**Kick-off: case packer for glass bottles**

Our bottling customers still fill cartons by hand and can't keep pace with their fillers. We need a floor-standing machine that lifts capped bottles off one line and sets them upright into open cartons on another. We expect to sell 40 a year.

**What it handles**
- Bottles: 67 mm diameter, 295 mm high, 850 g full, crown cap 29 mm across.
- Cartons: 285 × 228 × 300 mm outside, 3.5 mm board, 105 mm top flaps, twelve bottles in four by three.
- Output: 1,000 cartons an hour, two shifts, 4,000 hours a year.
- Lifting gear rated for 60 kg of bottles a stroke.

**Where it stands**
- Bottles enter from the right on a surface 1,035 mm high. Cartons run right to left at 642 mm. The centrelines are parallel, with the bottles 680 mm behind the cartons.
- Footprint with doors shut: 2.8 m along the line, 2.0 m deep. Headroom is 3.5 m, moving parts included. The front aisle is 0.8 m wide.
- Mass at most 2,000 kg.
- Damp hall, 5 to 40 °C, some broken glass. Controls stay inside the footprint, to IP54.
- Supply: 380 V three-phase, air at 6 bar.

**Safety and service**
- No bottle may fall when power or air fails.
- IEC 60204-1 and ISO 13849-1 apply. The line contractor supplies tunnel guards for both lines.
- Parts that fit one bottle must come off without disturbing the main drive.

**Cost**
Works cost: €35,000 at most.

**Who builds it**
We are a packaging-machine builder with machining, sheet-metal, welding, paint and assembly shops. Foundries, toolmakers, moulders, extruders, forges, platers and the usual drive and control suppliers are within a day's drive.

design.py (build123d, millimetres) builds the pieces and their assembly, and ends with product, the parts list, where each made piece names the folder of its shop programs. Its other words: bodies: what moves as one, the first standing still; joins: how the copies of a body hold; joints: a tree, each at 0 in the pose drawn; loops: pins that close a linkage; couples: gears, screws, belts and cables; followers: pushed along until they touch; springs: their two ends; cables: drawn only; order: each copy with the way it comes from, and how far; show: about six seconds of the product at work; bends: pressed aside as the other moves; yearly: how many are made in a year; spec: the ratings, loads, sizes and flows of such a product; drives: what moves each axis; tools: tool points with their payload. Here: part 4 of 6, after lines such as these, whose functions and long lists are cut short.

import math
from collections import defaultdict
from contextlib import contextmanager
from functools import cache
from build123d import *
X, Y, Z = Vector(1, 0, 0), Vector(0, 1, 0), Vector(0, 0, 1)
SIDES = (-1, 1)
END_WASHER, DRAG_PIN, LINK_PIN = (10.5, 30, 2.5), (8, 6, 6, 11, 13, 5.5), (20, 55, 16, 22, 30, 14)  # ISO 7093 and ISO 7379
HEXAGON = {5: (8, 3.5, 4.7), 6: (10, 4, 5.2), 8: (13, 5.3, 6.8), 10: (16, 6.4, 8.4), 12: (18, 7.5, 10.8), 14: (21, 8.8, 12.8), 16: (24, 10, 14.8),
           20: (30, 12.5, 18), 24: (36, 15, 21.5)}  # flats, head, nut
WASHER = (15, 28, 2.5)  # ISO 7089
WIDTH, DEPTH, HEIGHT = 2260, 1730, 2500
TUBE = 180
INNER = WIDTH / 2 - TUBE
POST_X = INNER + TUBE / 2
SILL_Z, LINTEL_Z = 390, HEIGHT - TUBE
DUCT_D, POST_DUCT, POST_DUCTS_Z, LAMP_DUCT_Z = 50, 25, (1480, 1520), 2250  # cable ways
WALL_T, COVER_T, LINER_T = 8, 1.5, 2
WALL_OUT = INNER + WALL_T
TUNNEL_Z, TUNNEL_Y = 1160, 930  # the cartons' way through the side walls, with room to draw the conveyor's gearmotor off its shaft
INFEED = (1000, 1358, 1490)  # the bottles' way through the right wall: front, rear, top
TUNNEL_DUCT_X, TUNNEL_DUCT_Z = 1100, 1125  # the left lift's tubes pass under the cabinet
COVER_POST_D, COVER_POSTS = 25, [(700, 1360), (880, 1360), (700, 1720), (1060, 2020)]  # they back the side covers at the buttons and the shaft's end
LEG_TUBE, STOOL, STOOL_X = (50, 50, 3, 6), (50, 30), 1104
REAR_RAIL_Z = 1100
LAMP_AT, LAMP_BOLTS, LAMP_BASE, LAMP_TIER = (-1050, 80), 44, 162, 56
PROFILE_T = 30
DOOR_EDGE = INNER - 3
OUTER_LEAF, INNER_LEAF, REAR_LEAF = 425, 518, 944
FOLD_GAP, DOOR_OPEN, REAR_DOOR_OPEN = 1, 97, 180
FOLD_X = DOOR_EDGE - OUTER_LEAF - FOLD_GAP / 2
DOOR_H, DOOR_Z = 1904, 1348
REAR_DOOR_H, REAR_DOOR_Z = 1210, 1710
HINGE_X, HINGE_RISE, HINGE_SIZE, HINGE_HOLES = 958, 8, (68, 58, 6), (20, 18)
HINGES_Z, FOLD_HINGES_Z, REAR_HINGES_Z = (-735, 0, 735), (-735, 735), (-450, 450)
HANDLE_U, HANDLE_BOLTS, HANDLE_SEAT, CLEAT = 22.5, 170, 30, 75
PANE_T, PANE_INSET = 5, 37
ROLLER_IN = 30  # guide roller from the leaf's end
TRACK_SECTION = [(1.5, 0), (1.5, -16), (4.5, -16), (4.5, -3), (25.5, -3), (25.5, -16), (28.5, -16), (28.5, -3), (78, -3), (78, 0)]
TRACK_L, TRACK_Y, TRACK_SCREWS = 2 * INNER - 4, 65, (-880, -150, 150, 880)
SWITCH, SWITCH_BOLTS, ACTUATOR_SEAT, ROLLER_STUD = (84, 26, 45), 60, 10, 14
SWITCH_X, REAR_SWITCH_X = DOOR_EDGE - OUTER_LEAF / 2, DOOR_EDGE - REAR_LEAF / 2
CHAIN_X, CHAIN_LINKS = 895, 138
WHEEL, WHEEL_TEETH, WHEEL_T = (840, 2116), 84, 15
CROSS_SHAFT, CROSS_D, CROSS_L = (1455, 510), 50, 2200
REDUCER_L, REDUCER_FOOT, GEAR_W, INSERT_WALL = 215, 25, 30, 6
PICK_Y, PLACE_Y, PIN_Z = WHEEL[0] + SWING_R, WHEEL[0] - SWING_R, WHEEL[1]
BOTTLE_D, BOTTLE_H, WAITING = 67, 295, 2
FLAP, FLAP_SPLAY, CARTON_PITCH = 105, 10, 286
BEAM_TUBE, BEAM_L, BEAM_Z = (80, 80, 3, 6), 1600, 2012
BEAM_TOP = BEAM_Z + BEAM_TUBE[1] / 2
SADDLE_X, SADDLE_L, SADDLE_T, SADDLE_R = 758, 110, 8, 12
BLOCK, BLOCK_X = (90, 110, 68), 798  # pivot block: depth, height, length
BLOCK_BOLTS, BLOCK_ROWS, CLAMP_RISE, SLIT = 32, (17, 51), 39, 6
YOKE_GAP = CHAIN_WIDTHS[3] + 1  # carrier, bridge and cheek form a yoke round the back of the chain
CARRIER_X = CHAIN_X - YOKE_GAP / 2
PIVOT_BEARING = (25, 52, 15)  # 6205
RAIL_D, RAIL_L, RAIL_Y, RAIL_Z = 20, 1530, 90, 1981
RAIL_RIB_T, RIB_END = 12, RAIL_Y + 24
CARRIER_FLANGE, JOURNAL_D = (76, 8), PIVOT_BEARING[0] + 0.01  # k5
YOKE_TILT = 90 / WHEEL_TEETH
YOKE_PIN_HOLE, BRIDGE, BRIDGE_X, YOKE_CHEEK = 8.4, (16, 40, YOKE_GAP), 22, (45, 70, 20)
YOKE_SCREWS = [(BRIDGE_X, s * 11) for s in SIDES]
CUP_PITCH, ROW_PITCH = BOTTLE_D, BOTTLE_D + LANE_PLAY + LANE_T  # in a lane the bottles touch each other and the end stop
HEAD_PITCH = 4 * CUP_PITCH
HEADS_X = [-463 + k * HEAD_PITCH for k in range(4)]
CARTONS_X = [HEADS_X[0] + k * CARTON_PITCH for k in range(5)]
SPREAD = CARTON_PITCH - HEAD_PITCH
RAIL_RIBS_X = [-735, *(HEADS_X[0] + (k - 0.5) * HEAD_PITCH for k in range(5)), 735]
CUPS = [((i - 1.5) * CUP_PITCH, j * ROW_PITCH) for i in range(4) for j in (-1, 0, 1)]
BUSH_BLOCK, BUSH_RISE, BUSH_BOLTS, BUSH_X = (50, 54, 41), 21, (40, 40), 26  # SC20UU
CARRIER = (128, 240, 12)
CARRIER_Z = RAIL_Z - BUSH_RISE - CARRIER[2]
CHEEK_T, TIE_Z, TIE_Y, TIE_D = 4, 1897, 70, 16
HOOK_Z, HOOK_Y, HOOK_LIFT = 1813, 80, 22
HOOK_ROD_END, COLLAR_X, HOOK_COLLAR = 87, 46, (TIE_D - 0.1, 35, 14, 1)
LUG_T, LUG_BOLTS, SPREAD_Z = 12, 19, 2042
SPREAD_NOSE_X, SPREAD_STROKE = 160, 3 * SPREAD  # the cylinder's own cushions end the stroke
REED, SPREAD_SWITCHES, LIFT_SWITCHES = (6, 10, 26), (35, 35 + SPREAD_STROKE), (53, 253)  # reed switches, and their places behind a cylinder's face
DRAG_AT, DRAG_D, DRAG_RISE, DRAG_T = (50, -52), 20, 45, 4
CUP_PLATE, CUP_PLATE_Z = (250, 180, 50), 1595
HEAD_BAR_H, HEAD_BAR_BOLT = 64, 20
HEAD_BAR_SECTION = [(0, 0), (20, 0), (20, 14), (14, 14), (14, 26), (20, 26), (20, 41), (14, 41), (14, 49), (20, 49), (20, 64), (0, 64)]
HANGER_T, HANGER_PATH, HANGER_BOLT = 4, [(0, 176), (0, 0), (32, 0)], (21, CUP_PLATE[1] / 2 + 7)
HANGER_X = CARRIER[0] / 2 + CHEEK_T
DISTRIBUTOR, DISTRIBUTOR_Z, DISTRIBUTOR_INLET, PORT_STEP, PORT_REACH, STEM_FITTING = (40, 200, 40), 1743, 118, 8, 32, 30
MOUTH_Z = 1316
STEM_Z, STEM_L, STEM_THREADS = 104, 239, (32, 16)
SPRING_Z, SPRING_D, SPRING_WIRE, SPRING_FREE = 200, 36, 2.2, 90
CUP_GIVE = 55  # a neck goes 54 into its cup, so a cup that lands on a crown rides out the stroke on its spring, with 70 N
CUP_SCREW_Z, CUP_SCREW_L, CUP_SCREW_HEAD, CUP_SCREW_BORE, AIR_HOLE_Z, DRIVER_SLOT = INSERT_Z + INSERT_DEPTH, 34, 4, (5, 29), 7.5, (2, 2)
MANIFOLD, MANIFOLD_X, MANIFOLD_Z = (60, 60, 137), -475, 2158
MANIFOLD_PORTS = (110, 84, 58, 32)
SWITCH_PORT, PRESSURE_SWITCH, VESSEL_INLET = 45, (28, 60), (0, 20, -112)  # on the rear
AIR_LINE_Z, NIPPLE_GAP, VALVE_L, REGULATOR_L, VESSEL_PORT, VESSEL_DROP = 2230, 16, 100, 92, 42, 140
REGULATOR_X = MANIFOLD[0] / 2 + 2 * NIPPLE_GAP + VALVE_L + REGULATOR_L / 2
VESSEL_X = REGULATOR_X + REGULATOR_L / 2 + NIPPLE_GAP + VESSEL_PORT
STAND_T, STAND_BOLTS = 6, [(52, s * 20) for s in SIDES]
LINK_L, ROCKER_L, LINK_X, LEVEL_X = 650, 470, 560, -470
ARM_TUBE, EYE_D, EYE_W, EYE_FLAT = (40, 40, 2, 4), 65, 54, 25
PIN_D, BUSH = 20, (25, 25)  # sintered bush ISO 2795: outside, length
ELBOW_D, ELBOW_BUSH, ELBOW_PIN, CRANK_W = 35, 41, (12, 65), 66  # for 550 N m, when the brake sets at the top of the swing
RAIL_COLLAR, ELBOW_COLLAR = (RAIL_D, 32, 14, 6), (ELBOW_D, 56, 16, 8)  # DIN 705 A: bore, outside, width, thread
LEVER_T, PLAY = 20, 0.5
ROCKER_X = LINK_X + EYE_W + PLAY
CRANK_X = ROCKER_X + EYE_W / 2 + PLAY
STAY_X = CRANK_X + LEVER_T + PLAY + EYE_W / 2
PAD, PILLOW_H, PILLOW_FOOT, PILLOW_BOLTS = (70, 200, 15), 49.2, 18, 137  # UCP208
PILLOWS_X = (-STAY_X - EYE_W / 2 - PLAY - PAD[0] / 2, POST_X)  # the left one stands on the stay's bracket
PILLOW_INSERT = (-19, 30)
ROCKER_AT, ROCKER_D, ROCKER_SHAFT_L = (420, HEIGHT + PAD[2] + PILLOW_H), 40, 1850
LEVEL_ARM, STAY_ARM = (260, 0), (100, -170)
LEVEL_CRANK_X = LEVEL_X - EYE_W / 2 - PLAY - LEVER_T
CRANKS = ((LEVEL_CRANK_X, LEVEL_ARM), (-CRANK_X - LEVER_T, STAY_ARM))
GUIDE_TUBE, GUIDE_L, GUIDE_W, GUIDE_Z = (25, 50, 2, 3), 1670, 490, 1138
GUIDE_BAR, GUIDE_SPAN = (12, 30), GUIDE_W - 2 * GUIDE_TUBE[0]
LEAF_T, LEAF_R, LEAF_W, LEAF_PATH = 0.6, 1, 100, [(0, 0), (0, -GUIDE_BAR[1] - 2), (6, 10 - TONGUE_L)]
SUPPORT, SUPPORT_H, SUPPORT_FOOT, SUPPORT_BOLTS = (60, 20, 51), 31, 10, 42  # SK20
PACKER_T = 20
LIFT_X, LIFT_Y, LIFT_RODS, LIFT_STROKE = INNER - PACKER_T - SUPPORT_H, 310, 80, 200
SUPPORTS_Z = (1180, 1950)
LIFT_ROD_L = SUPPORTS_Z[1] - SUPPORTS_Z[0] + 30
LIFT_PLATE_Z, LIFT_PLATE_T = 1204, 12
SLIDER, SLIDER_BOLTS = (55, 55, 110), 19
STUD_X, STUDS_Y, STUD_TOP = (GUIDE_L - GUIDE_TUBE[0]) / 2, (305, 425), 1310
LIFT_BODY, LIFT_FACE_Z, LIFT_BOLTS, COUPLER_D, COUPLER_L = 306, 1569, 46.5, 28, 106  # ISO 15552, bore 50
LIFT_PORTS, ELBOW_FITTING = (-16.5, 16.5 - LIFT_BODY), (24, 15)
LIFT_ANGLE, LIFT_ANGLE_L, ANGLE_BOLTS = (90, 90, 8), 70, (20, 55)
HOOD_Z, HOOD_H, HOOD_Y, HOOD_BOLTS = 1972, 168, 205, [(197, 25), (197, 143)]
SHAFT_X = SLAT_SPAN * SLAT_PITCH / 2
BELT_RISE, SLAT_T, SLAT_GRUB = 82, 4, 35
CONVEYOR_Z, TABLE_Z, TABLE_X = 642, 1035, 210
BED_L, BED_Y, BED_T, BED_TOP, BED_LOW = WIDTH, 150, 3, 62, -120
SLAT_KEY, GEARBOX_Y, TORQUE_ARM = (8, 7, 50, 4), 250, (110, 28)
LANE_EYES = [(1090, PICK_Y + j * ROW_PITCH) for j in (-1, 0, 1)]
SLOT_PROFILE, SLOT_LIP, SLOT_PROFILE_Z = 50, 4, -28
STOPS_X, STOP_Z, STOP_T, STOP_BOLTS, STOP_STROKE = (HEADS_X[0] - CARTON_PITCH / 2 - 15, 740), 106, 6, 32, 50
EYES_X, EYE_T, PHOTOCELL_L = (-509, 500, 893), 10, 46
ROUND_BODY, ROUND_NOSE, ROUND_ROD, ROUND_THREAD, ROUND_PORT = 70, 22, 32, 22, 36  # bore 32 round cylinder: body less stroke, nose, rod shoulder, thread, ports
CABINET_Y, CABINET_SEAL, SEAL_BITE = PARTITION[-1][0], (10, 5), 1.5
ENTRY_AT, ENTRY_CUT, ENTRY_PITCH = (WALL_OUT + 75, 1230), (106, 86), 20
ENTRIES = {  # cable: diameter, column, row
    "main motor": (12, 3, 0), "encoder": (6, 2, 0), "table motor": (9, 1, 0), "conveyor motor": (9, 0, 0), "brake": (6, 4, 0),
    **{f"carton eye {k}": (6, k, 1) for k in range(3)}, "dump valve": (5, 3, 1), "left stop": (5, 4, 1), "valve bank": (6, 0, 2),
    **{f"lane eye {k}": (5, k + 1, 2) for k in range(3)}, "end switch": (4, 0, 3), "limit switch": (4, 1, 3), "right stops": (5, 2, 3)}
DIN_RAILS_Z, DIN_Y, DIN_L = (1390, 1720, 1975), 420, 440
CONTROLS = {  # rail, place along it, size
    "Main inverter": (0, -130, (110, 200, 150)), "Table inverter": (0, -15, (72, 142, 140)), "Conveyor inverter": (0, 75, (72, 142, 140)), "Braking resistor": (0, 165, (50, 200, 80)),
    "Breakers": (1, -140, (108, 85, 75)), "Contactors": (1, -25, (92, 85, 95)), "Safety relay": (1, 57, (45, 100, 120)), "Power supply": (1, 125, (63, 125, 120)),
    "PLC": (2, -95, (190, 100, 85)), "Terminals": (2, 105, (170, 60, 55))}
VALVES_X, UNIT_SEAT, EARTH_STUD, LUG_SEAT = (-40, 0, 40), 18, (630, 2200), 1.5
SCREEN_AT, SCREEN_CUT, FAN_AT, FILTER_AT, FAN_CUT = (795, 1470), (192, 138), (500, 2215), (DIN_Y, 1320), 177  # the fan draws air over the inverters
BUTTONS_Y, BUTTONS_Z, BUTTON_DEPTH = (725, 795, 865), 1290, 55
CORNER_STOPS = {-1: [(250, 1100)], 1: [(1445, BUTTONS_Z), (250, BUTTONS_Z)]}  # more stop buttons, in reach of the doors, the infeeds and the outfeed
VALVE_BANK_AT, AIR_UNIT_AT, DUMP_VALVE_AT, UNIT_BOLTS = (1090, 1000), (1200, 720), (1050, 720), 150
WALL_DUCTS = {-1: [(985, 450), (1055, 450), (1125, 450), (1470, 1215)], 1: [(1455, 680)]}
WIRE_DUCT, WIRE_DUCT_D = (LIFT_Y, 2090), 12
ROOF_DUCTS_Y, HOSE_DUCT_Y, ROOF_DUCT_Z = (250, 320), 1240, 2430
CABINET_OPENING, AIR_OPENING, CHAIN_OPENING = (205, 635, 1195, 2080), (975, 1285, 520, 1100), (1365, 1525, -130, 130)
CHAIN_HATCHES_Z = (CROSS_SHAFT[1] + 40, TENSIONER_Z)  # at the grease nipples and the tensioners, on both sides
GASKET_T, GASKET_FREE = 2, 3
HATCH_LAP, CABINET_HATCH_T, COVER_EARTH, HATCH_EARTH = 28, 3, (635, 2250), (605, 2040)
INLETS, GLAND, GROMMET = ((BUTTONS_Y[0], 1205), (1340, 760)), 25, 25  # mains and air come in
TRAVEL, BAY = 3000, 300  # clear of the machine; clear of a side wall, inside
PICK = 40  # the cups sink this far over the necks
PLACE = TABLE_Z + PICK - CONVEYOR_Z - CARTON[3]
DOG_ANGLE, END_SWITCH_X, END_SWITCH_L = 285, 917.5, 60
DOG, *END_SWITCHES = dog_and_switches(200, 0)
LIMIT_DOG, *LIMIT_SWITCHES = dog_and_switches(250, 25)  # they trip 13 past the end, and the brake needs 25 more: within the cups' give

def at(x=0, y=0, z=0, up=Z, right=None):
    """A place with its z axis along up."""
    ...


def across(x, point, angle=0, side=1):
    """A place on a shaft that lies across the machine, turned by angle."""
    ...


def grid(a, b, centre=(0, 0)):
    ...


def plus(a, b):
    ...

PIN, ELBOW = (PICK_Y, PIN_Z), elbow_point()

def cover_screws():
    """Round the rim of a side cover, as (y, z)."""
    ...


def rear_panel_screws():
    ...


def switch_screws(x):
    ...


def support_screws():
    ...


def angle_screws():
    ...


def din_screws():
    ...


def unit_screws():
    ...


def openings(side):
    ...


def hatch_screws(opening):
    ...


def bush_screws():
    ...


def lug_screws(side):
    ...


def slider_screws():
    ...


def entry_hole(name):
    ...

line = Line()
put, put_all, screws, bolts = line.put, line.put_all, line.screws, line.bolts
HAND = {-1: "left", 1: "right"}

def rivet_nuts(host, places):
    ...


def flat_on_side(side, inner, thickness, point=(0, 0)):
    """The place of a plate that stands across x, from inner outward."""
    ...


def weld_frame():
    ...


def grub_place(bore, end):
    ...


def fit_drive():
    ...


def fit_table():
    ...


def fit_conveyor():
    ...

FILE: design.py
def fit_lifts():
    top = LIFT_PLATE_Z + LIFT_PLATE_T
    for s in SIDES:
        plate = at(s * LIFT_X, LIFT_Y, top, -Z, -X) if s > 0 else at(s * LIFT_X, LIFT_Y, LIFT_PLATE_Z)
        place, crown = at(s * LIFT_X, LIFT_Y, LIFT_FACE_Z, -Z, -s * Y), LIFT_FACE_Z + LIFT_BODY
        put_all("Support packer", [at(s * INNER, LIFT_Y + k * LIFT_RODS, z, -s * X) for k in SIDES for z in SUPPORTS_Z], travel=BAY)
        with line.aside(f"{HAND[s]} lift", [X * (-s * 250), Z * TRAVEL]):
            with line.on("guide frame"):
                put("Lift plate", plate)
                for k in SIDES:
                    with line.aside(f"{HAND[s]} slide block {k + 2}", Z):
                        slider = put("Slide block", at(s * LIFT_X, LIFT_Y + k * LIFT_RODS, top))
                        put_all("Bush", [at(s * LIFT_X, LIFT_Y + k * LIFT_RODS, top + SLIDER[2] / 2 + j * (SLIDER[2] / 2 - BUSH[1]), j * Z) for j in SIDES], press=slider)
                screws("Screw M6x25", [at(s * LIFT_X + x, LIFT_Y + y, LIFT_PLATE_Z, -Z) for x, y in slider_screws()])
                put("Rod coupler", at(s * LIFT_X, LIFT_Y, top))
                screws("Bolt M12x30", [at(s * LIFT_X, LIFT_Y, LIFT_PLATE_Z, -Z)])
            with line.aside(f"{HAND[s]} lift cylinder", Z):
                switches = [("Lift switch", place * Pos(0, 0, -z)) for z in LIFT_SWITCHES if s < 0]
                cylinder = line.unit([("Lift cylinder", place), ("Lift piston", place * Pos(0, 0, LIFT_STROKE), "guide frame"), *switches], Z)[:2]
                with line.on("guide frame"):
                    put("Rod nut", at(s * LIFT_X, LIFT_Y, top + COUPLER_L), -Z)
                put_all("Elbow fitting", [place * at(0, 32.5, z, Y, Z) for z in LIFT_PORTS])
                put("Cylinder angle", at(s * INNER, LIFT_Y, crown, s * Y, -s * X), Z)
                screws("Screw M8x20", [at(x, y, crown + LIFT_ANGLE[2]) for x, y in grid(LIFT_BOLTS, LIFT_BOLTS, (s * LIFT_X, LIFT_Y))])
            for k in SIDES:
                rod = put("Lift rod", at(s * LIFT_X, LIFT_Y + k * LIFT_RODS, (sum(SUPPORTS_Z) - LIFT_ROD_L) / 2))
                for j, z in zip(SIDES, SUPPORTS_Z):
                    put("Rod support", at(s * (INNER - PACKER_T), LIFT_Y + k * LIFT_RODS, z, -s * X, -Y), j * Z, clamp=rod)
        screws("Screw M6x40", [across(s * (INNER - PACKER_T - SUPPORT_FOOT), p, side=-s) for p in support_screws()], beyond=BAY)
        screws("Screw M8x16", [across(s * (INNER - LIFT_ANGLE[2]), p, side=-s) for p in angle_screws()])
        put("Lift hood", at(s * INNER, HOOD_Y, HOOD_Z + HOOD_H * (s < 0), s * Z, Y), -s * X, BAY)
        screws("Button screw M5x10", [across(s * (INNER - COVER_T), plus((HOOD_Y, HOOD_Z), p), side=-s) for p in HOOD_BOLTS])
    line.joint("guide lift", "slide", "frame", "guide frame", (LIFT_X, LIFT_Y, top), Z, range=[0, LIFT_STROKE])
    line.drives.append({"joint": "guide lift", "by": cylinder, "rated": 990, "peak": 1178, "speed": 300})  # at 6 bar; the left cylinder gives as much again
    middle, edges = GUIDE_Z - GUIDE_TUBE[1] / 2, [x - CARTON_PITCH / 2 for x in CARTONS_X]
    studs = [(s * STUD_X, y) for s in SIDES for y in STUDS_Y]
    with line.on("guide frame"):
        with line.aside("guide frame", [Z * -130, Y * -TRAVEL]):
            front = put("Guide tube", at(-GUIDE_L / 2, PLACE_Y - (GUIDE_W - GUIDE_TUBE[0]) / 2, middle, X))
            ends = put_all("Guide end", [at(s * STUD_X, PLACE_Y - GUIDE_SPAN / 2, middle, Y) for s in SIDES], weld=front)
            bars = put_all("Guide bar", [at(x, PLACE_Y - GUIDE_SPAN / 2, GUIDE_Z - GUIDE_BAR[1] / 2, Y) for x in edges], weld=front)
            rear = put("Guide tube", at(-GUIDE_L / 2, PLACE_Y + (GUIDE_W - GUIDE_TUBE[0]) / 2, middle, X), Y, weld=ends + bars)
            for x in CARTONS_X[:4]:
                for s, side in zip(SIDES, (front, rear)):
                    put("Long tongue", at(x, PLACE_Y + s * GUIDE_W / 2, GUIDE_Z, -s * X, -s * Y), Z, weld=side)
            for k, x in enumerate(edges):
                cells = {s: cell for s, cell in zip(SIDES, (k - 1, k)) if 0 <= cell < len(HEADS_X)}
                for s, cell in cells.items():
                    leaf = put("Side tongue", at(x + s * GUIDE_BAR[0] / 2, PLACE_Y, GUIDE_Z, -s * Y, s * X), Z)
                    line.bends.append([leaf, f"Bottle-{cell * len(CUPS) + CUPS.index((-1.5 * s * CUP_PITCH, 0)) + 1}"])
                head = x + GUIDE_BAR[0] / 2 + LEAF_T * (1 in cells)
                bolts("Button screw M5x20", [at(head, PLACE_Y + s * ROW_PITCH / 2, GUIDE_Z - GUIDE_BAR[1] / 2, X) for s in SIDES], GUIDE_BAR[0] + LEAF_T * len(cells))
            put_all("Stud M12x250", [at(x, y, STUD_TOP) for x, y in studs])
            put_all("Nut M12", [at(x, y, middle + s * GUIDE_TUBE[1] / 2, s * Z) for x, y in studs for s in SIDES])
            put_all("Nut M12", [at(x, y, GUIDE_Z - GUIDE_TUBE[1] - HEXAGON[12][2], -Z) for x, y in studs])  # lock nuts
            put_all("Nut M12", [at(x, y, LIFT_PLATE_Z, -Z) for x, y in studs], Z)
        put_all("Nut M12", [at(x, y, top) for x, y in studs])


def load_bottles():
    abreast = lambda x: [at(x, PICK_Y + j * ROW_PITCH, TABLE_Z) for j in (-1, 0, 1)]
    for x in CARTONS_X:
        put("Carton", at(x, PLACE_Y, CONVEYOR_Z), X, rests="Conveyor chain-1")
        line.order[-1]["aside"] = {name: [0, 0, LIFT_STROKE] for name in line.bodies["guide frame"]}
    for k, x in enumerate(HEADS_X, 1):
        with line.on(f"bottles {k}"):
            for dx, _ in CUPS[::3]:
                put_all("Bottle", abreast(x + dx))
    for i in range(WAITING):
        put_all("Bottle", abreast(HEADS_X[3] + (2.5 + i) * CUP_PITCH), rests="Table chain-1")


def build_head(bottles):
    """The change part: twelve cups on their plate, hung from two rods."""
    put("Cup plate", at(z=CUP_PLATE_Z))
    for s in SIDES:
        put("Head bar", at(0, s * CUP_PLATE[1] / 2, CUP_PLATE_Z, s * X, s * Y), s * Y)
    screws("Screw M6x30", [at(x, y, CUP_PLATE_Z + HEAD_BAR_BOLT, Y * math.copysign(1, y)) for x, y in grid(2 * CUP_PITCH, CUP_PLATE[1] + 2 * HEAD_BAR_SECTION[3][0])])
    cups = {f"cup {len(line.springs) + k}": point for k, point in enumerate(CUPS, 1)}
    for piece, z in (("Cup stem", STEM_Z), ("Stem fitting", CUP_PLATE_Z + CUP_PLATE[2] - MOUTH_Z), ("Cup spring", SPRING_Z), ("Cup sleeve", 0), ("Cup holder", 0), ("Cup liner", 0),
                     ("Cup insert", 0), ("Cup screw", CUP_SCREW_Z), ("Cup ring", 0)):
        line.step([line.copy(piece, at(*point, MOUTH_Z + z), None if piece == "Cup spring" else cup) for cup, point in cups.items()], Z if piece == "Stem fitting" else -Z)
    for k, (cup, point) in enumerate(cups.items()):  # an empty cup that lands on a stray bottle gives way against its spring
        emptied = {} if k else {"after": {**OVER_CARTONS, bottles: PICK - PLACE}}
        line.joint(cup, "slide", line.body, cup, (*point, CUP_PLATE_Z), Z, range=[0, CUP_GIVE], **emptied)
        line.springs.append({"copy": f"Cup spring-{len(line.springs) + 1}", "from": [cup, line.point(*point, MOUTH_Z + SPRING_Z)], "to": [line.body, line.point(*point, CUP_PLATE_Z)]})
    with line.aside(f"hanger of {line.body}", Z):
        for s in SIDES:
            put("Head hanger", at(s * HANGER_X, 0, CUP_PLATE_Z + HEAD_BAR_H, -s * Y, s * X), s * X)
            for k in SIDES * (s < 0):
                with line.aside(f"rod {k + 2} of {line.body}", X):
                    rod = put("Hook rod", at(0, k * HOOK_Y, HOOK_Z, X))
                    put("Distributor hanger", at(0, k * HOOK_Y, DISTRIBUTOR_Z + DISTRIBUTOR[2] / 2), X)
                    screws("Set screw M6x6", [at(0, k * HOOK_Y, HOOK_Z + TIE_D / 2 + 6)])
                    put_all("Hook collar", [at(j * COLLAR_X, k * HOOK_Y, HOOK_Z, j * X) for j in SIDES], press=rod)
        put("Distributor", at(z=DISTRIBUTOR_Z), -Z)
        screws("Screw M6x50", [at(0, s * HOOK_Y, DISTRIBUTOR_Z - DISTRIBUTOR[2] / 2, -Z) for s in SIDES])
    screws("Screw M6x16", [at(x, y, CUP_PLATE_Z + HEAD_BAR_H + HANGER_T) for x, y in grid(2 * (HANGER_X + HANGER_BOLT[0]), 2 * HANGER_BOLT[1])])


def head_body(k):
    return f"head {k + 1}" if k else "beam"


def weld_beam():
    tube_ = put("Beam tube", at(-BEAM_L / 2, 0, BEAM_Z, X))
    put_all("Rail rib", [at(x - RAIL_RIB_T / 2, 0, RAIL_Z, X) for x in RAIL_RIBS_X], -Z, weld=tube_)
    for s in SIDES:
        cap = put("Beam cap", at(s * BEAM_L / 2, 0, BEAM_Z, s * X), weld=tube_)
        put("Beam saddle", at(s * SADDLE_X, 0, BEAM_TOP, s * X, s * Y), Z, weld=[tube_, cap])
    put_all("Link lug", [flat_on_side(s, LINK_X + EYE_W / 2 + PLAY, LEVER_T, (0, PIN_Z)) for s in SIDES], Z, weld=tube_)
    put("Level arm", at(LEVEL_CRANK_X, LEVEL_ARM[0], PIN_Z, X), Y, weld=tube_)
    rivet_nuts(tube_, [at(MANIFOLD_X + x, y, BEAM_TOP) for x, y in (*STAND_BOLTS, (VESSEL_X, 0))])


def fit_carriers():
    deck, half = CARRIER_Z + CARRIER[2], CARRIER[0] / 2
    for k, x in enumerate(HEADS_X):
        with line.on(head_body(k), at(x)), line.aside(f"carrier {k + 1}", -Z):
            put("Head carrier", at(z=CARRIER_Z))
            put_all("Ball bush block", [at(dx, dy, deck) for dx, dy in grid(2 * BUSH_X, 2 * RAIL_Y)])
            screws("Screw M6x20", [at(dx, dy, CARRIER_Z, -Z) for dx, dy in bush_screws()])
            for s in SIDES:
                if k == (0 if s < 0 else 3):
                    put("Spread lug", at(s * (half - LUG_T), -RAIL_Y, deck, s * X, s * Y), Z)
                    screws("Screw M6x25", [at(dx, dy, CARRIER_Z, -Z) for dx, dy in lug_screws(s)])
                else:
                    put("Drag post", at(s * DRAG_AT[0], DRAG_AT[1], deck))
                    screws("Screw M8x25", [at(s * DRAG_AT[0], DRAG_AT[1], CARRIER_Z, -Z)])
            put_all("Hook cheek", [flat_on_side(s, half, CHEEK_T, (0, HOOK_Z)) for s in SIDES], -Z)
            screws("Screw M6x16", [at(s * HANGER_X, j * RAIL_Y, CARRIER_Z + CARRIER[2] / 2, s * X) for s in SIDES for j in SIDES])
            put_all("Tie rod", [at(-half, s * TIE_Y, TIE_Z, X) for s in SIDES], -Z)
            screws("Bolt M8x16", [at(s * HANGER_X, j * TIE_Y, TIE_Z, s * X) for s in SIDES for j in SIDES])
    collars = [at(HEADS_X[0] + s * (BUSH_X + BUSH_BLOCK[0] / 2), RAIL_Y, RAIL_Z, s * X, Z) for s in SIDES]  # they fix the first head
    put_all("Shaft collar", collars, Y)
    put_all("Head rail", [at(-RAIL_L / 2, s * RAIL_Y, RAIL_Z, X) for s in SIDES])
    screws("Screw M6x16", [at(x, s * (RAIL_Y + RAIL_D / 2 + 16), RAIL_Z, s * Y) for x in RAIL_RIBS_X for s in SIDES])
    screws("Set screw M6x6", [place * COLLAR_GRUB for place in collars])
    for k, x in enumerate(HEADS_X[:3]):
        with line.on(head_body(k)):
            link = put("Drag link", at(x + DRAG_AT[0], DRAG_AT[1], deck + DRAG_RISE))
            screws("Screw M6x16", [at(x + DRAG_AT[0], DRAG_AT[1], deck + DRAG_RISE + DRAG_T)])
        with line.on(head_body(k + 1)):
            pin = put("Drag pin", at(x + HEAD_PITCH - DRAG_AT[0], DRAG_AT[1], deck + DRAG_RISE + DRAG_PIN[1]))
        name = "spread" if k == 2 else head_body(k + 1)
        line.joint(name, "slide", "beam", head_body(k + 1), (x + HEAD_PITCH, -RAIL_Y, RAIL_Z), X, range=[0, (k + 1) * SPREAD], after={"transfer.turn": 90, "transfer.slide": 0})
        if k:
            line.followers.insert(0, {"joint": head_body(k), "between": [link, pin], "pushed": True})
    place = at(SPREAD_NOSE_X, -RAIL_Y, SPREAD_Z, X)
    with line.aside("spread cylinder", Z):
        cylinder = line.unit([("Spread cylinder", place), ("Spread piston", place, "head 4")], Z)
        put_all("Spread switch", [place * Pos(0, 0, -z) for z in SPREAD_SWITCHES], Y, snap=cylinder[0])
        put("Anchor rod", place * at(z=-ROUND_BODY - SPREAD_STROKE, up=-Z))
        with line.on("head 4"):
            put("Push rod", place * Pos(0, 0, ROUND_ROD))
    for k, s in ((0, -1), (3, 1)):
        with line.on(head_body(k)):
            screws("Bolt M10x30", [at(HEADS_X[k] + s * half, -RAIL_Y, SPREAD_Z, s * X)])
    # Throttled to take 0.9 s of the 2.5 s swing: a drag link then picks up a loaded head with 0.7 kN
    line.drives.append({"joint": "spread", "by": cylinder, "rated": 410, "peak": 480, "speed": 60})


def build_yoke(place):
    """It is closed round the three links with the long pins; in the machine two connecting links join these to the rest of the chain."""
    carrier, outside = put("Chain carrier", place), -YOKE_GAP - YOKE_CHEEK[2]
    for piece, z in (("Long pins", -YOKE_GAP / 2), ("Yoke bridge", -YOKE_GAP), ("Yoke cheek", outside)):
        put(piece, place * Pos(0, 0, z), -Plane(place).z_dir)
    screws("Countersunk M6x60", [place * at(*point, CARRIER_FLANGE[1]) for point in YOKE_SCREWS])
    put("Cam follower", place * at(z=outside, up=-Z))
    return carrier


def fit_beam():
    # Turn and slide are one path of the chains, which the main motor drives and brakes throughout; the sprockets turn on during the slide too,
    # by 7 degrees at the table (where it is 40 long) and 72 over the cartons
    line.joint("transfer", "turn-slide", "frame", "chain pins", (-CHAIN_X, *WHEEL), -Z, about=[1, 0, 0], range={"turn": [0, 180], "slide": [0, PLACE]},
               holds_by=["Long pins-1", "Transfer chain-1"], after={**OVER_CARTONS, **{f"bottles {k}": PICK for k in range(1, 5)}})
    line.joint("beam pivot", "hinge", "chain pins", "beam", (-BLOCK_X, *PIN), X)
    with line.on("beam", at(0, PICK_Y)), line.aside("beam", Z):
        weld_beam()
        for s in SIDES:
            with line.aside(f"{HAND[s]} pivot", Z):
                pivot = put("Pivot block", flat_on_side(s, BLOCK_X, BLOCK[2], (0, PIN_Z)))
                with line.aside(f"{HAND[s]} chain pin", s * X), line.on("chain pins"):
                    carrier = build_yoke(across(s * CARRIER_X, (0, PIN_Z), YOKE_TILT, -s))
                    for x in (BLOCK_X + BLOCK[2], BLOCK_X + PIVOT_BEARING[2]):
                        place = at(s * x, 0, PIN_Z, -s * X)
                        outer, inner = line.unit([("Pivot bearing outer", place, "beam"), ("Pivot bearing inner", place)], -s * X)
                        line.joins += [[pivot, outer, "clamp"], [inner, carrier, "press"]]
                        put("Pivot spacer" if x > BLOCK_X + PIVOT_BEARING[2] else "End washer", place * Pos(0, 0, PIVOT_BEARING[2]))
                    screws("Bolt M10x20", [at(s * (BLOCK_X - END_WASHER[2]), 0, PIN_Z, -s * X)])
                screws("Screw M8x70", [at(s * (BLOCK_X + x), -BLOCK[0] / 2, PIN_Z + CLAMP_RISE, -Y) for x in BLOCK_ROWS])
            screws("Screw M10x25", [at(s * (BLOCK_X + x), k * BLOCK_BOLTS, BEAM_TOP, -Z) for x in BLOCK_ROWS for k in SIDES])
        fit_carriers()
        for k, x in enumerate(HEADS_X):
            with line.on(head_body(k), at(x)):
                with line.aside(f"cups of {head_body(k)}", [Z * HOOK_LIFT, Y * -60, Z * -TRAVEL]):
                    build_head(f"bottles {k + 1}")
                put_all("Nut M10", [at(s * (HANGER_X + HANGER_T), j * HOOK_Y, HOOK_Z, s * X) for s in SIDES for j in SIDES], travel=20)
                line.joint(f"bottles {k + 1}", "slide", f"cup {len(CUPS) * k + 1}", f"bottles {k + 1}", (*CUPS[0], MOUTH_Z), Z, range=[PICK - PLACE, PICK], comes_out=True,
                           holds_by="load", after=OVER_CARTONS)  # each bottle is held by the air behind its own liner, and is free once that vents
    for s in SIDES:
        put("Transfer chain", across(s * CHAIN_X, (0, 0)), "opened")


def arm(piece, x, start, end, eyes=("Arm eye", "Arm eye")):
    """Welds a tube between two eyes and returns them with their places."""
    angle = math.degrees(math.atan2(end[1] - start[1], end[0] - start[0]))
    bar = put(piece, across(x, start, angle) * at(EYE_FLAT, up=X))
    places = across(x - EYE_W / 2, start, angle), across(x - EYE_W / 2, end, angle + 180)
    return [(put(name, place, weld=bar), place) for name, place in zip(eyes, places)]


def press_bushes(eyes):
    for name, place in eyes:
        put_all("Elbow bush" if name.startswith("Elbow") else "Bush", [place * at(z=EYE_W / 2 + s * (EYE_W / 2 - BUSH[1]), up=s * Z) for s in SIDES], travel=60, press=name)


def pin_eye(x, point, side, body):
    with line.on(body):
        put("Link pin", across(x + side * (EYE_W / 2 + PLAY), point, side=side), travel=BAY)


def fit_linkage():
    with line.aside("linkage", Z):
        with line.on("rockers"):
            shaft, eyes = put("Rocker shaft", across((sum(PILLOWS_X) - ROCKER_SHAFT_L) / 2, ROCKER_AT)), []
            for s in SIDES:
                with line.aside(f"{HAND[s]} rocker", s * X):
                    (hub, _), tip = arm("Rocker tube", s * ROCKER_X, ROCKER_AT, ELBOW, ("Rocker hub", "Elbow eye"))
                line.joins.append([hub, shaft, "weld"])
                eyes.append(tip)
            press_bushes(eyes)
        for s, x in zip(SIDES, PILLOWS_X):
            place, name = at(x, *ROCKER_AT, -s * X, -s * Y), f"{HAND[s]} link"
            line.unit([("Pillow block", place), ("Pillow insert", place, "rockers")], s * X)
            with line.on("rockers"):
                screws("Set screw M8x8", [place * grub_place(ROCKER_D, PILLOW_INSERT[1])])
            with line.on(name), line.aside(name, Y):
                press_bushes(arm("Link tube", s * LINK_X, ELBOW, PIN, ("Elbow eye", "Arm eye")))
        with line.on("elbow"):
            (level, stay) = [across(x, ELBOW, math.degrees(math.atan2(a[1], a[0]))) for x, a in CRANKS]
            first = put("Level crank", level, Z)
            put("Elbow shaft", across(0, ELBOW))
            for lever, place in ((first, level), (put("Stay crank", stay, -X), stay)):
                put("Spring pin", place * at(0, -ELBOW_PIN[1] / 2, LEVER_T / 2, Y), press=lever)  # 12.6 when free and slit, drawn shut
            put("Elbow collar", across(CRANK_X, ELBOW, 90))
            screws("Set screw M8x12", [across(CRANK_X, ELBOW, 90) * at(ELBOW_D / 2 + 12, 0, ELBOW_COLLAR[2] / 2, X)])
    feet = [at(x, ROCKER_AT[0] + s * PILLOW_BOLTS / 2, HEIGHT + PAD[2] + PILLOW_FOOT) for x in PILLOWS_X for s in SIDES]
    put_all("Washer", feet)
    screws("Bolt M14x35", [place * Pos(0, 0, WASHER[2]) for place in feet])
    line.joint("rockers", "hinge", "frame", "rockers", (0, *ROCKER_AT), X)
    line.joint("elbow", "hinge", "rockers", "elbow", (-ROCKER_X, *ELBOW), X)
    for s in SIDES:
        pin_eye(s * LINK_X, PIN, -s, "beam")
        line.joint(f"{HAND[s]} link", "hinge", "elbow", f"{HAND[s]} link", (s * LINK_X, *ELBOW), X)
        line.loops.append({"between": [f"{HAND[s]} link", "beam"], "at": [s * LINK_X, *PIN], "axis": [1, 0, 0]})
    # Two parallelograms, frame to elbow and elbow to beam, keep the heads plumb
    for name, piece, x, offset, far, body, side in (("stay", "Rocker tube", -STAY_X, STAY_ARM, ROCKER_AT, "frame", -1), ("level rod", "Link tube", LEVEL_X, LEVEL_ARM, PIN, "beam", 1)):
        with line.on(name), line.aside(name, Z):
            press_bushes(arm(piece, x, plus(ELBOW, offset), plus(far, offset)))
        pin_eye(x, plus(ELBOW, offset), side, "elbow")
        pin_eye(x, plus(far, offset), 1, body)
        line.joint(name, "hinge", "elbow", name, (x, *plus(ELBOW, offset)), X)
        line.loops.append({"between": [name, body], "at": [x, *plus(far, offset)], "axis": [1, 0, 0]})


def fit_beam_air():
    with line.on("beam", at(MANIFOLD_X, PICK_Y)):
        with line.aside("jack screw", Z, 60):  # it is run up under the far end of the valves, and locked
            put("Bolt M6x45", at(VESSEL_X, 0, AIR_LINE_Z - VESSEL_DROP - HEXAGON[6][1]))
            put("Nut M6", at(VESSEL_X, 0, BEAM_TOP), -Z)
        with line.aside("grip valves", [Z * 30, X * 100, Y * 100, Z * TRAVEL]):
            foot = put("Stand foot", at(z=BEAM_TOP))
            stand = put("Manifold stand", at(z=BEAM_TOP + STAND_T), weld=foot)
            put("Manifold", at(z=MANIFOLD_Z), weld=stand)
            put_all("Hose elbow", [at(0, -MANIFOLD[1] / 2, MANIFOLD_Z + z, -Y, HOSE_WAY) for z in MANIFOLD_PORTS])
            put("Pressure switch", at(0, MANIFOLD[1] / 2, MANIFOLD_Z + SWITCH_PORT, Y))
            for coil, place, z, way in (("Vent coil", VENT_VALVE, -NIPPLE_GAP / 2, Z), ("Fill coil", FILL_VALVE, VALVE_L + NIPPLE_GAP / 2, X)):
                put("Nipple", place * Pos(0, 0, z), way)
                line.unit([("Valve body", place), (coil, place)], way)
            put("Silencer", VENT_VALVE * Pos(0, 0, VALVE_L))
            put("Check valve", FILL_VALVE * Pos(0, 0, -NIPPLE_GAP / 2), X)
            place = at(REGULATOR_X, 0, AIR_LINE_Z)
            line.unit([("Regulator", place), ("Regulator bonnet", place)], X)
            line.unit([("Gauge case", place * GAUGE_PORT), ("Gauge dial", place * GAUGE_PORT)], -Y)
            put("Nipple", at(REGULATOR_X + (REGULATOR_L + NIPPLE_GAP) / 2, 0, AIR_LINE_Z, X))
            line.unit([("Air vessel", at(VESSEL_X, 0, AIR_LINE_Z)), ("Spread valve", at(VESSEL_X, 0, AIR_LINE_Z))], X)
            put("Hose elbow", at(VESSEL_X, 0, AIR_LINE_Z) * at(*VESSEL_INLET, Y, -X))
        screws("Screw M6x20", [at(x, y, BEAM_TOP + STAND_T) for x, y in STAND_BOLTS])


def build_leaf(kind, width, height, stiles, handle):
    """A leaf from x = 0 to width: the pane goes into three sides, and the last stile closes it."""
    top = height / 2
    first = put(stiles[0], at(0, 0, -top))
    cleats = [put("Corner cleat", place, s * Z, crimp=first) for s, place in ((-1, at(0, 0, -top)), (1, at(0, 0, top, X, -Z)))]
    rails = [put(f"{kind} door rail", place, X, crimp=cleat) for cleat, place in zip(cleats, (at(width, 0, -top, -X, Z), at(0, 0, top, X, -Z)))]
    with line.aside(f"glazing of {line.body}", X):
        put(f"{kind} pane", at(width / 2, (PROFILE_T + PANE_T) / 2, 0, -Y))
        put(f"{kind} gasket", at(), "wound")
    with line.aside(f"stile of {line.body}", X):
        last = put(stiles[1], at(width, 0, top, -Z, -X))
        for s, place, rail in ((-1, at(width, 0, -top, -X, Z), rails[0]), (1, at(width, 0, top, -Z, -X), rails[1])):
            put("Corner cleat", place, s * Z, crimp=[last, rail])
    put(f"{kind} slot cover", at(), -Y, snap=first)
    if handle:
        put("Handle", at(width - HANDLE_U, 0, 0, -Y))
        screws("Screw M6x60", [at(width - HANDLE_U, -HANDLE_SEAT, s * HANDLE_BOLTS / 2, -Y) for s in SIDES])


def fit_actuator(width, height, upright):
    """The switch's magnet holds the leaf shut by this block on its top rail."""
    place = at(width / 2, PROFILE_T, (height / 2 - HANDLE_U) * (1 if upright else -1), Y)
    put("Door actuator", place)
    screws("Screw M5x16", [place * at(s * SWITCH_BOLTS / 2, 0, ACTUATOR_SEAT) for s in SIDES])


def hang(places, fixed, moving):
    for place in places:
        line.unit([("Hinge leaf", place, fixed), ("Hinge flap", place, moving)], -Plane(place).y_dir)
    for s, body in zip(SIDES, (fixed, moving)):
        with line.on(body):
            screws("Countersunk M6x20" if body == "frame" else "Countersunk M6x14", [place * at(s * HINGE_HOLES[0], HINGE_RISE - HINGE_SIZE[2], k * HINGE_HOLES[1], -Y) for place in places for k in SIDES])


def fit_doors():
    hands = {"left": Location(), "right": Rot(0, 180, 0)}
    with line.aside("front doors", -Y):
        for hand, turn in hands.items():
            door, fold = f"{hand} door", f"{hand} fold"
            with line.on(origin=at(z=DOOR_Z) * turn), line.aside(f"{hand} pair", -Y):
                with line.on(door, at(-DOOR_EDGE)):
                    build_leaf("Outer", OUTER_LEAF, DOOR_H, ("Hinge stile", "Handle stile"), True)
                    fit_actuator(OUTER_LEAF, DOOR_H, hand == "left")
                with line.on(fold, at(FOLD_GAP / 2 - FOLD_X)), line.aside(fold, X):
                    build_leaf("Inner", INNER_LEAF, DOOR_H, ("Fold stile", "Meeting stile"), False)
                    up = Z if hand == "left" else -Z
                    put("Guide roller", at(INNER_LEAF - ROLLER_IN, PROFILE_T / 2, up.Z * DOOR_H / 2, up))
                    line.loops.append({"between": ["frame", fold], "type": "slot", "along": [1, 0, 0], "axis": [0, 0, 1],
                                       "at": line.point(INNER_LEAF - ROLLER_IN, PROFILE_T / 2, up.Z * (DOOR_H / 2 + 10))})
                hang([at(-FOLD_X, PROFILE_T + HINGE_RISE, z, -Z) for z in FOLD_HINGES_Z], door, fold)
                line.joint(door, "hinge", "frame", door, (-HINGE_X, -HINGE_RISE, 0), -Z, range=[0, DOOR_OPEN])  # until the inner leaf lies against the switch's target
                line.joint(fold, "hinge", door, fold, (-FOLD_X, PROFILE_T + HINGE_RISE, FOLD_HINGES_Z[0]), Z)
        put("Door track", at(0, 0, LINTEL_Z, X), Z)
    web = LINTEL_Z + TRACK_SECTION[-2][1]
    screws("Button screw M6x16", [at(x, TRACK_Y, web, -Z) for x in TRACK_SCREWS], [Z * -70, Y * 130])
    for y, z, x in ((TRACK_Y, web, SWITCH_X), (DEPTH - TRACK_Y, LINTEL_Z, REAR_SWITCH_X)):
        from_inside = [Z * -70, Y * math.copysign(130, DEPTH / 2 - y)]
        put_all("Door switch", [at(s * x, y, z, -Z) for s in SIDES], from_inside)
        screws("Screw M6x60", [at(station, y, z - SWITCH[2], -Z) for station in switch_screws(x)], from_inside)
    for hand, turn in hands.items():
        with line.on(origin=at(z=DOOR_Z) * turn):
            hang([at(-HINGE_X, -HINGE_RISE, z) for z in HINGES_Z], "frame", f"{hand} door")
        door = f"rear {hand} door"
        with line.on(origin=at(0, DEPTH, REAR_DOOR_Z, -Z) * turn):
            with line.on(door, at(-DOOR_EDGE)), line.aside(door, -Y):
                build_leaf("Rear", REAR_LEAF, REAR_DOOR_H, ("Rear hinge stile", "Rear handle stile"), True)
                fit_actuator(REAR_LEAF, REAR_DOOR_H, hand == "right")
            hang([at(-HINGE_X, -HINGE_RISE, z) for z in REAR_HINGES_Z], "frame", door)
            line.joint(door, "hinge", "frame", door, (-HINGE_X, -HINGE_RISE, REAR_HINGES_Z[0]), -Z, range=[0, REAR_DOOR_OPEN])


def on_left(x, y, z):
    return at(-x, y, z, -X, -Y)


def fit_controls():
    rails = put_all("DIN rail", [on_left(WALL_OUT, DIN_Y, z) for z in DIN_RAILS_Z])
    screws("Button screw M5x8", [on_left(WALL_OUT + 1, y, z) for y, z in din_screws()])
    for name, (rail, y, _) in CONTROLS.items():
        put(name, on_left(WALL_OUT, DIN_Y + y, DIN_RAILS_Z[rail]), snap=rails[rail])
    put("Earth lug", on_left(WALL_OUT, *EARTH_STUD))
    screws("Screw M6x8", [on_left(WALL_OUT + LUG_SEAT, *EARTH_STUD)])
    put("Valve bank", on_left(WALL_OUT, *VALVE_BANK_AT))
    put("Air service unit", on_left(WALL_OUT, *AIR_UNIT_AT))
    put("Dump valve", on_left(WALL_OUT, *DUMP_VALVE_AT))
    screws("Screw M5x25", [on_left(WALL_OUT + UNIT_SEAT, y, z) for y, z in unit_screws()])
    put("Entry plate", ENTRY_PLATE, travel=30, snap="Partition-1")


def on_cover(side, point, off=COVER_T):
    return at(side * (WIDTH / 2 + off), *point, side * X, side * Y)


def fit_operators(side, pieces, points):
    for piece, point in zip(pieces, points):
        put(piece, on_cover(side, point))
        put("Nose nut", at(side * WIDTH / 2, *point, -side * X))


def earth_sheet(point, inner, thickness):
    put("Earth lug", at(-inner, *point, X, -Y))
    bolts("Button screw M6x12", [on_left(inner + thickness, *point)], thickness + LUG_SEAT)


def fit_panel(cover):
    put("Touch screen", on_cover(-1, SCREEN_AT), snap=cover)
    fit_operators(-1, ("Isolator", "Reset button", "Stop button"), [(y, BUTTONS_Z) for y in BUTTONS_Y])
    put("Cabinet fan", on_cover(-1, FAN_AT), snap=cover)
    put("Cable gland", on_cover(-1, INLETS[0]))
    put("Gland nut", at(-WIDTH / 2, *INLETS[0], X))
    put("Grommet", on_cover(-1, INLETS[1]), snap=cover)
    earth_sheet(COVER_EARTH, WIDTH / 2, COVER_T)
    put("Cabinet seal", flat_on_side(-1, WIDTH / 2 - CABINET_SEAL[1], CABINET_SEAL[1]), X, glue=cover)

def fit_covers():
    skin = WIDTH / 2 + COVER_T
    for s in SIDES:
        with line.aside(f"{HAND[s]} cover", -X if s < 0 else [X * 20, Y * 15, X * TRAVEL]):
            cover = put(f"{HAND[s].title()} cover", flat_on_side(s, WIDTH / 2, COVER_T))
            rivet_nuts(cover, [on_cover(s, p) for opening in openings(s) for p in hatch_screws(opening)])
            fit_operators(s, ["Stop button"] * len(CORNER_STOPS[s]), CORNER_STOPS[s])
            if s < 0:
                fit_panel(cover)
        screws("Button screw M6x16", [on_cover(s, p) for p in cover_screws() + COVER_POSTS])
        put_all("Chain hatch", [flat_on_side(s, skin, COVER_T, (0, z)) for z in CHAIN_HATCHES_Z], s * X)
        if s < 0:
            put("Air hatch", flat_on_side(s, skin, COVER_T), -X)
        screws("Button screw M6x16", [on_cover(s, p, 2 * COVER_T) for opening in openings(s) if opening != CABINET_OPENING for p in hatch_screws(opening)])
    put("Hatch gasket", flat_on_side(-1, skin, GASKET_FREE), -X)
    face = COVER_T + GASKET_T + CABINET_HATCH_T
    with line.aside("cabinet hatch", -X):
        lid = put("Cabinet hatch", flat_on_side(-1, skin + GASKET_T, CABINET_HATCH_T))
        put("Cabinet filter", on_cover(-1, FILTER_AT, face), snap=lid)
        earth_sheet(HATCH_EARTH, skin + GASKET_T, CABINET_HATCH_T)
    screws("Button screw M6x20", [on_cover(-1, p, face) for p in hatch_screws(CABINET_OPENING)])
    put("Rear panel", at(0, DEPTH + COVER_T, 0, -Y), Y)
    screws("Button screw M6x16", [at(x, DEPTH + COVER_T, z, Y) for x, z in rear_panel_screws()])
    tiers = [(f"{colour} light", at(*LAMP_AT, HEIGHT + LAMP_BASE + k * LAMP_TIER)) for k, colour in enumerate(("Green", "Amber", "Red"))]
    line.unit([("Lamp base", at(*LAMP_AT, HEIGHT)), *tiers], Z)
    screws("Screw M5x12", [at(LAMP_AT[0], LAMP_AT[1] + s * LAMP_BOLTS / 2, HEIGHT + 6) for s in SIDES])


COLLAR_GRUB, GAUGE_PORT, HOSE_WAY = at(RAIL_D / 2 + 6, 0, 7, X), at(0, -32, -6, -Y), X.rotate(Axis.Y, 42)
OVER_CARTONS = {"transfer.turn": 180, "transfer.slide": 0, "head 2": SPREAD, "head 3": 2 * SPREAD, "spread": 3 * SPREAD}
VENT_VALVE = at(z=MANIFOLD_Z + MANIFOLD[2] + NIPPLE_GAP)
FILL_VALVE = at(MANIFOLD[0] / 2 + NIPPLE_GAP + VALVE_L, 0, AIR_LINE_Z, -X, -Y)
ENTRY_PLATE = at(-ENTRY_AT[0], CABINET_Y + LINER_T, ENTRY_AT[1], Y, -X)

for stage in (weld_frame, fit_drive, fit_table, fit_conveyor, fit_lifts, load_bottles, fit_beam, fit_linkage, fit_beam_air, fit_controls, fit_doors, fit_covers):
    stage()


# ---------------------------------------------------------------- cables and air lines

CABLES = []
BLUE_TUBE, WHITE_TUBE, SHEATH, WIRE, EARTH = "#1e8be0 plastic", "#e4e6e6 plastic", "black rubber", "#5b5f66 plastic", "#9bbf1e plastic"


def cable(d, finish, *way):
    """Lays a cable along way and rounds its corners; a body's name, or a bend's length to either side, holds for the corners after it."""
    body, ease, corners, through = "frame", 4 * d, [], []
    for item in way:
        if isinstance(item, str):
            body = item
        elif isinstance(item, int):
            ease = item
        else:
            corners.append((body, Vector(item), ease))
    for k, (first, second) in enumerate(zip(corners, corners[1:])):
        run, bent = second[1] - first[1], (k > 0, k < len(corners) - 2)
        along, room = run.normalized(), run.length / max(sum(bent), 1)
        for (on, corner, ease), sign in ((first, bent[0]), (second, -bent[1])):
            point = corner + along * min(ease, room) * sign
            if not through or (point - Vector(through[-1][1])).length > 1:
                through.append([on, [round(v, 1) + 0 for v in point], [round(v, 3) + 0 for v in along]])
    CABLES.append({"d": d, "finish": finish, "through": through})


def terminal(name, edge, shift=0, rise=40, out=40):
    """A terminal on the top or bottom edge of a unit in the cabinet, and the corner above or below it."""
    rail, y, (_, height, _) = CONTROLS[name]
    point = Vector(-WALL_OUT - rise, DIN_Y + y + shift, DIN_RAILS_Z[rail] + edge * height / 2)
    return [point, point + Z * edge * out]


def way_out(name, unit, shift, out=40):
    """From a unit's lower terminal down the cabinet and through the entry plate, to the corner outside it."""
    hole, row = (ENTRY_PLATE * Pos(*entry_hole(name))).position, ENTRIES[name][2]
    rail, _, (_, _, depth) = CONTROLS[unit]
    point, corner = terminal(unit, -1, shift, min(-hole.X - WALL_OUT, depth - 15), out)
    y = DIN_Y + DIN_L / 2 + 9 * (row - 2) if rail else point.Y
    return [point, *[corner, (hole.X, y, corner.Z)] * (rail > 0), (hole.X, y, hole.Z), hole + Y * (50 + 11 * row)]


def field_cable(name, *way):
    cable(ENTRIES[name][0], SHEATH, *way)


def trunk(start, duct, offset, reach=40):
    """Down the left wall, and through one of the low ducts into the bay."""
    (x, y, _), (hole_y, hole_z) = start[-1], plus(WALL_DUCTS[-1][duct], offset)
    return [*start, (x, y, hole_z + 130), (-WALL_OUT - 60, hole_y, hole_z), (reach - INNER, hole_y, hole_z)]


def across_bay(start, lane):
    """One of six lines that pass behind the drive chain, run along the rear rail and come up outside the right wall."""
    offset, rise = (12 * (lane % 2) - 6, 10 * (lane // 2 - 1)), 34 + 6 * lane
    left, right = plus(WALL_DUCTS[-1][3], offset), plus(WALL_DUCTS[1][0], offset)
    x, rail = INNER - 40 - 9 * lane, (DEPTH - LEG_TUBE[0] - 5, REAR_RAIL_Z - 4 - 8 * lane)
    return [*start, (-WALL_OUT - rise, HOSE_DUCT_Y - 50, left[1]), (-WALL_OUT - rise, *left), (-x, *left), (-x, *rail), (x, *rail), (x, *right), Vector(WALL_OUT + rise, *right)]


def under_cabinet(start, shift, drop):
    """Through the outfeed liner, and along its roof to the front."""
    return [*start, *((shift - TUNNEL_DUCT_X, y, TUNNEL_DUCT_Z - drop) for y in (TUNNEL_Y + 60, 2 * TUBE))]


def roof_duct(start, duct, shift, reach, entry=None):
    """Up into the upper left side beam, at entry if that lies further back, and out of it into the roof."""
    y = ROOF_DUCTS_Y[duct] + shift
    return [*start, (-POST_X, entry or y, LINTEL_Z - 70), *[(-POST_X, entry, ROOF_DUCT_Z)] * bool(entry), (-POST_X, y, ROOF_DUCT_Z), (reach - INNER, y, ROOF_DUCT_Z)]


def valve_port(k, edge, rise=40):
    point = Vector(-WALL_OUT - rise, VALVE_BANK_AT[0] + VALVES_X[k], VALVE_BANK_AT[1] + edge * 65)
    return [point, point + Z * edge * (45 + 12 * k)]


def dump_outlet(rise):
    point = Vector(-WALL_OUT - rise, *plus(DUMP_VALVE_AT, (20, 30)))
    return [point, point + Z * 100]


def wire_cabinet():
    back = BUTTON_DEPTH - WIDTH / 2 - COVER_T
    isolator, reset, stop = (Vector(back, y, BUTTONS_Z) for y in BUTTONS_Y)
    cable(14, SHEATH, 44, (-WIDTH / 2 - 30, *INLETS[0]), (back - 5, *INLETS[0]), isolator + (-5, 0, -11))
    for d, point, end in ((8, isolator, terminal("Breakers", -1, -30, 60, 85)), (4, stop, terminal("Safety relay", -1, -18, 100)), (4, reset, terminal("Safety relay", -1, -18, 85, 55)),
                          (6, Vector(back - 21, *SCREEN_AT) - Y * 50, terminal("PLC", -1, 15, 70, 350))):
        cable(d, WIRE, point, (end[1].X, point.Y, point.Z), (end[1].X, point.Y, end[1].Z), *end[::-1])
    for d, start, end in (
            (8, ("Breakers", 1, 30), ("Contactors", 1, -20)), (6, ("Breakers", 1, -30, 25, 80), ("Power supply", 1, -15, 25, 60)), (4, ("Safety relay", 1, -10), ("Contactors", 1, 25, 40, 47)),
            (5, ("Power supply", 1, 15), ("Terminals", -1, -25, 40, 70)), (4, ("Safety relay", 1, 0, 70), ("Terminals", -1, -45)), (8, ("Terminals", -1, -70, 40, 60), ("PLC", -1, 45)),
            (8, ("Contactors", -1, -30, 40, 45), ("Main inverter", 1, 30)), (6, ("Contactors", -1), ("Table inverter", 1)), (6, ("Contactors", -1, 30), ("Conveyor inverter", 1)),
            (4, ("Safety relay", -1, -18, 20, 110), ("Main inverter", 1, 45, 20)), (4, ("Contactors", -1, -35, 80), ("Main inverter", 1, -20, 80)),  # safe torque off, and the brake's relay
            (6, ("Main inverter", 1, 0, 65), ("Braking resistor", 1, 0, 65)), (4, ("PLC", -1, -80, 65), ("Main inverter", 1, -45, 100, 310)),
            (4, ("Main inverter", 1, 40, 100, 25), ("Table inverter", 1, -20, 100, 54)), (4, ("Table inverter", 1, 20, 100), ("Conveyor inverter", 1, -20, 100))):
        cable(d, WIRE, *terminal(*start), *terminal(*end)[::-1])
    fan = (FAN_AT[0] + FAN_CUT / 2 - 3, FAN_AT[1])
    cable(4, WIRE, *terminal("Terminals", 1, 15, 40, 80), (-WALL_OUT - 80, *fan), (back + 5, *fan))
    for k, (x, (y, z)) in enumerate(((3 - WIDTH / 2 - COVER_T - GASKET_T, HATCH_EARTH), (-WALL_OUT - 3, EARTH_STUD))):
        cable(4, EARTH, *terminal("Terminals", 1, 25 * k, 20, 20), (x, y - 75, z - 15), (x, y - 45, z), (x, y - 22, z))
    y, z = COVER_EARTH
    cable(4, EARTH, *terminal("Terminals", 1, 80, 20, 20), (back, y - 36, z - 150), (back, y - 36, z), (3 - WIDTH / 2, y - 36, z), (3 - WIDTH / 2, y - 22, z))
    point, corner = terminal("Terminals", -1, 80, 20)  # the mains cable's earth core goes past the isolator, unswitched
    y, z = DIN_Y + DIN_L / 2, (INLETS[0][1] + BUTTONS_Z) / 2
    cable(4, EARTH, (back - 5, isolator.Y - 7, z), (back - 5, y + 40, z), (point.X, y + 40, z), (point.X, y, z + 40), (point.X, y, corner.Z), corner, point)
    cable(6, SHEATH, *terminal("Terminals", 1, -75), (-POST_X, 230, LAMP_DUCT_Z - 90), (-POST_X, 230, LAMP_DUCT_Z), (-POST_X, LAMP_AT[1], LAMP_DUCT_Z), (*LAMP_AT, HEIGHT - 60), (*LAMP_AT, HEIGHT))


def wire_safety():
    """The stop buttons away from the panel, the dump valve and the door switches."""
    back, (left,), (rear, front) = WIDTH / 2 + COVER_T - BUTTON_DEPTH, *CORNER_STOPS.values()
    field_cable("left stop", *under_cabinet(way_out("left stop", "Safety relay", 18, 25), 0, 5.5), (40 - back, left[0] + 50, left[1]), (40 - back, *left), (-back, *left))
    way = across_bay(way_out("right stops", "Safety relay", 18, 25), 2)
    field_cable("right stops", *way, (way[-1].X, *rear), (back, *rear))
    field_cable("right stops", *((back + 36, *point) for point in (plus(rear, (0, 11)), (rear[0], INFEED[2] + 8), (front[0], INFEED[2] + 8), plus(front, (0, 11)))))
    way = way_out("dump valve", "Safety relay", 6, 32)
    field_cable("dump valve", *way, (way[-1].X, way[-1].Y, DUMP_VALVE_AT[1]), (way[-1].X, *plus(DUMP_VALVE_AT, (-30, 0))))
    z, x, top = LINTEL_Z - 18, 25 - INNER, HEIGHT - 10
    for k, (switch, way) in enumerate(((SWITCH_X, 1), (REAR_SWITCH_X, -1))):
        y, edge = (DEPTH / 2 - way * (DEPTH / 2 - inset) for inset in (TRACK_Y + SWITCH[1] / 2, TUBE + 15))
        start = roof_duct(terminal("Terminals", 1, -55 + 15 * k), 0, -4 * way, INNER + x)
        over = [(x, start[-1][1], top), (3 - INNER, ROOF_DUCTS_Y[1], top), (3 - INNER, edge, top)] if k else [(x, edge, ROOF_DUCT_Z)]  # the rear one lies on the beam, above the yoke's path
        cable(5, SHEATH, *start, *over, (x, edge, z), (x, y + 30 * way, z), (-switch - 10, y + 30 * way, z), (-switch - 10, y, z))
        cable(5, SHEATH, (10 - switch, y, z), (10 - switch, y + 30 * way, z), (switch, y + 30 * way, z), (switch, y, z))


def wire_motors():
    box_z, axis_z, nose = CROSS_SHAFT[1] + 110, CROSS_SHAFT[1] - 10, CROSS_SHAFT[0] - REDUCER_L
    table, conveyor = (Vector(x - SHAFT_X + 158, y + GEARBOX_Y + 36, z - BELT_RISE + 25) for x, y, z in ((TABLE_X, PICK_Y, TABLE_Z), (0, PLACE_Y, CONVEYOR_Z)))
    for name, unit, shift, duct, offset, reach, way in (
            ("main motor", "Main inverter", 0, 2, (0, 14), 650, [(-200, 1090, box_z), (-60, 1090, box_z)]),
            ("brake", "Contactors", 30, 1, (-4, 16), 60, [(-860, 965, 466), (-260, 965, 466), (-180, nose - 340, axis_z), (-100, nose - 340, axis_z)]),
            ("encoder", "Main inverter", 25, 1, (-14, 8), 60, [(-860, 950, 458), (-280, 950, 458), (-180, nose - 440, axis_z), (-32, nose - 440, axis_z)]),
            ("table motor", "Table inverter", 0, 2, (14, 3), INNER + table.X, [(table.X, 1300, 700), (table.X, table.Y + 60, 700), table + Y * 60, table]),
            ("conveyor motor", "Conveyor inverter", 0, 0, (0, 16), INNER + conveyor.X, [conveyor + Y * 110, conveyor])):
        field_cable(name, *trunk(way_out(name, unit, shift, 70), duct, offset, reach), *way)


def wire_sensors():
    y, z, low = PLACE_Y - BED_Y - SLOT_PROFILE - PHOTOCELL_L, CONVEYOR_Z - BELT_RISE + STOP_Z, SILL_Z + 15
    for k, (x, corner, sag) in enumerate(zip(EYES_X, (-925, 925, 938), (-760, 760, 915))):
        name = f"carton eye {k}"
        hang = [(corner, 320, low + 150), (sag, 215, low), (x, 200, low + 170)] if k == 0 else [(corner, 260, low + 50), (sag, 215, low + 40), (x, 200, low + 190)]
        under = [(-925 + 8 * k, 600 + 8 * k, low), (corner, 600 + 8 * k, low)] * (k > 0)
        field_cable(name, *trunk(way_out(name, "Terminals", 10 * k), 0, (-16, 8 * k - 8), 25 + 8 * k), 90, (-925 + 8 * k, 840, low), *under, (corner, 320, low), *hang, (x, 200, z), (x, y, z))
    roof, top = INFEED[2] + 8, INFEED[2] + PHOTOCELL_L
    for k, (x, y) in enumerate(LANE_EYES):
        name = f"lane eye {k}"
        way = across_bay(way_out(name, "Terminals", 30 + 10 * k, 32), 3 + k)
        field_cable(name, *way, (way[-1].X, way[-1].Y, roof), (way[-1].X, y, roof), (x - 40, y, top + 25), (x, y, top + 25), (x, y, top))
    tail = -END_SWITCH_X - END_SWITCH_L
    for k, (name, (outside, inside)) in enumerate((("end switch", END_SWITCHES), ("limit switch", LIMIT_SWITCHES))):
        *way, (x, _, z) = way_out(name, "Terminals", 70 - 10 * k, 24)
        field_cable(name, *way, (x, CABINET_Y + 25, z), (x, CABINET_Y + 25, outside[1]), (x, *outside), (tail, *outside))
        field_cable(name, *terminal("Terminals", 1, 70 - 10 * k), (-WALL_OUT - 40, *inside), (tail, *inside))
    for s, back in zip(SIDES, LIFT_SWITCHES):
        x, (y, z) = 3 * s - LIFT_X - 13, plus(WIRE_DUCT, (2 * s, 0))
        end = terminal("PLC", 1, y - DIN_Y - CONTROLS["PLC"][1], 25)[0]
        cable(3, WIRE, (-LIFT_X, LIFT_Y + 37, LIFT_FACE_Z + back), (x, LIFT_Y + 52, LIFT_FACE_Z + back), (x, LIFT_Y + 52, z), (x, y, z), (end.X, y, z), end)
    plug = Vector(-WALL_OUT - 10, *plus(VALVE_BANK_AT, (-UNIT_BOLTS / 2, 35)))
    field_cable("valve bank", *way_out("valve bank", "PLC", 85, 60), plug + Z * 50, plug)
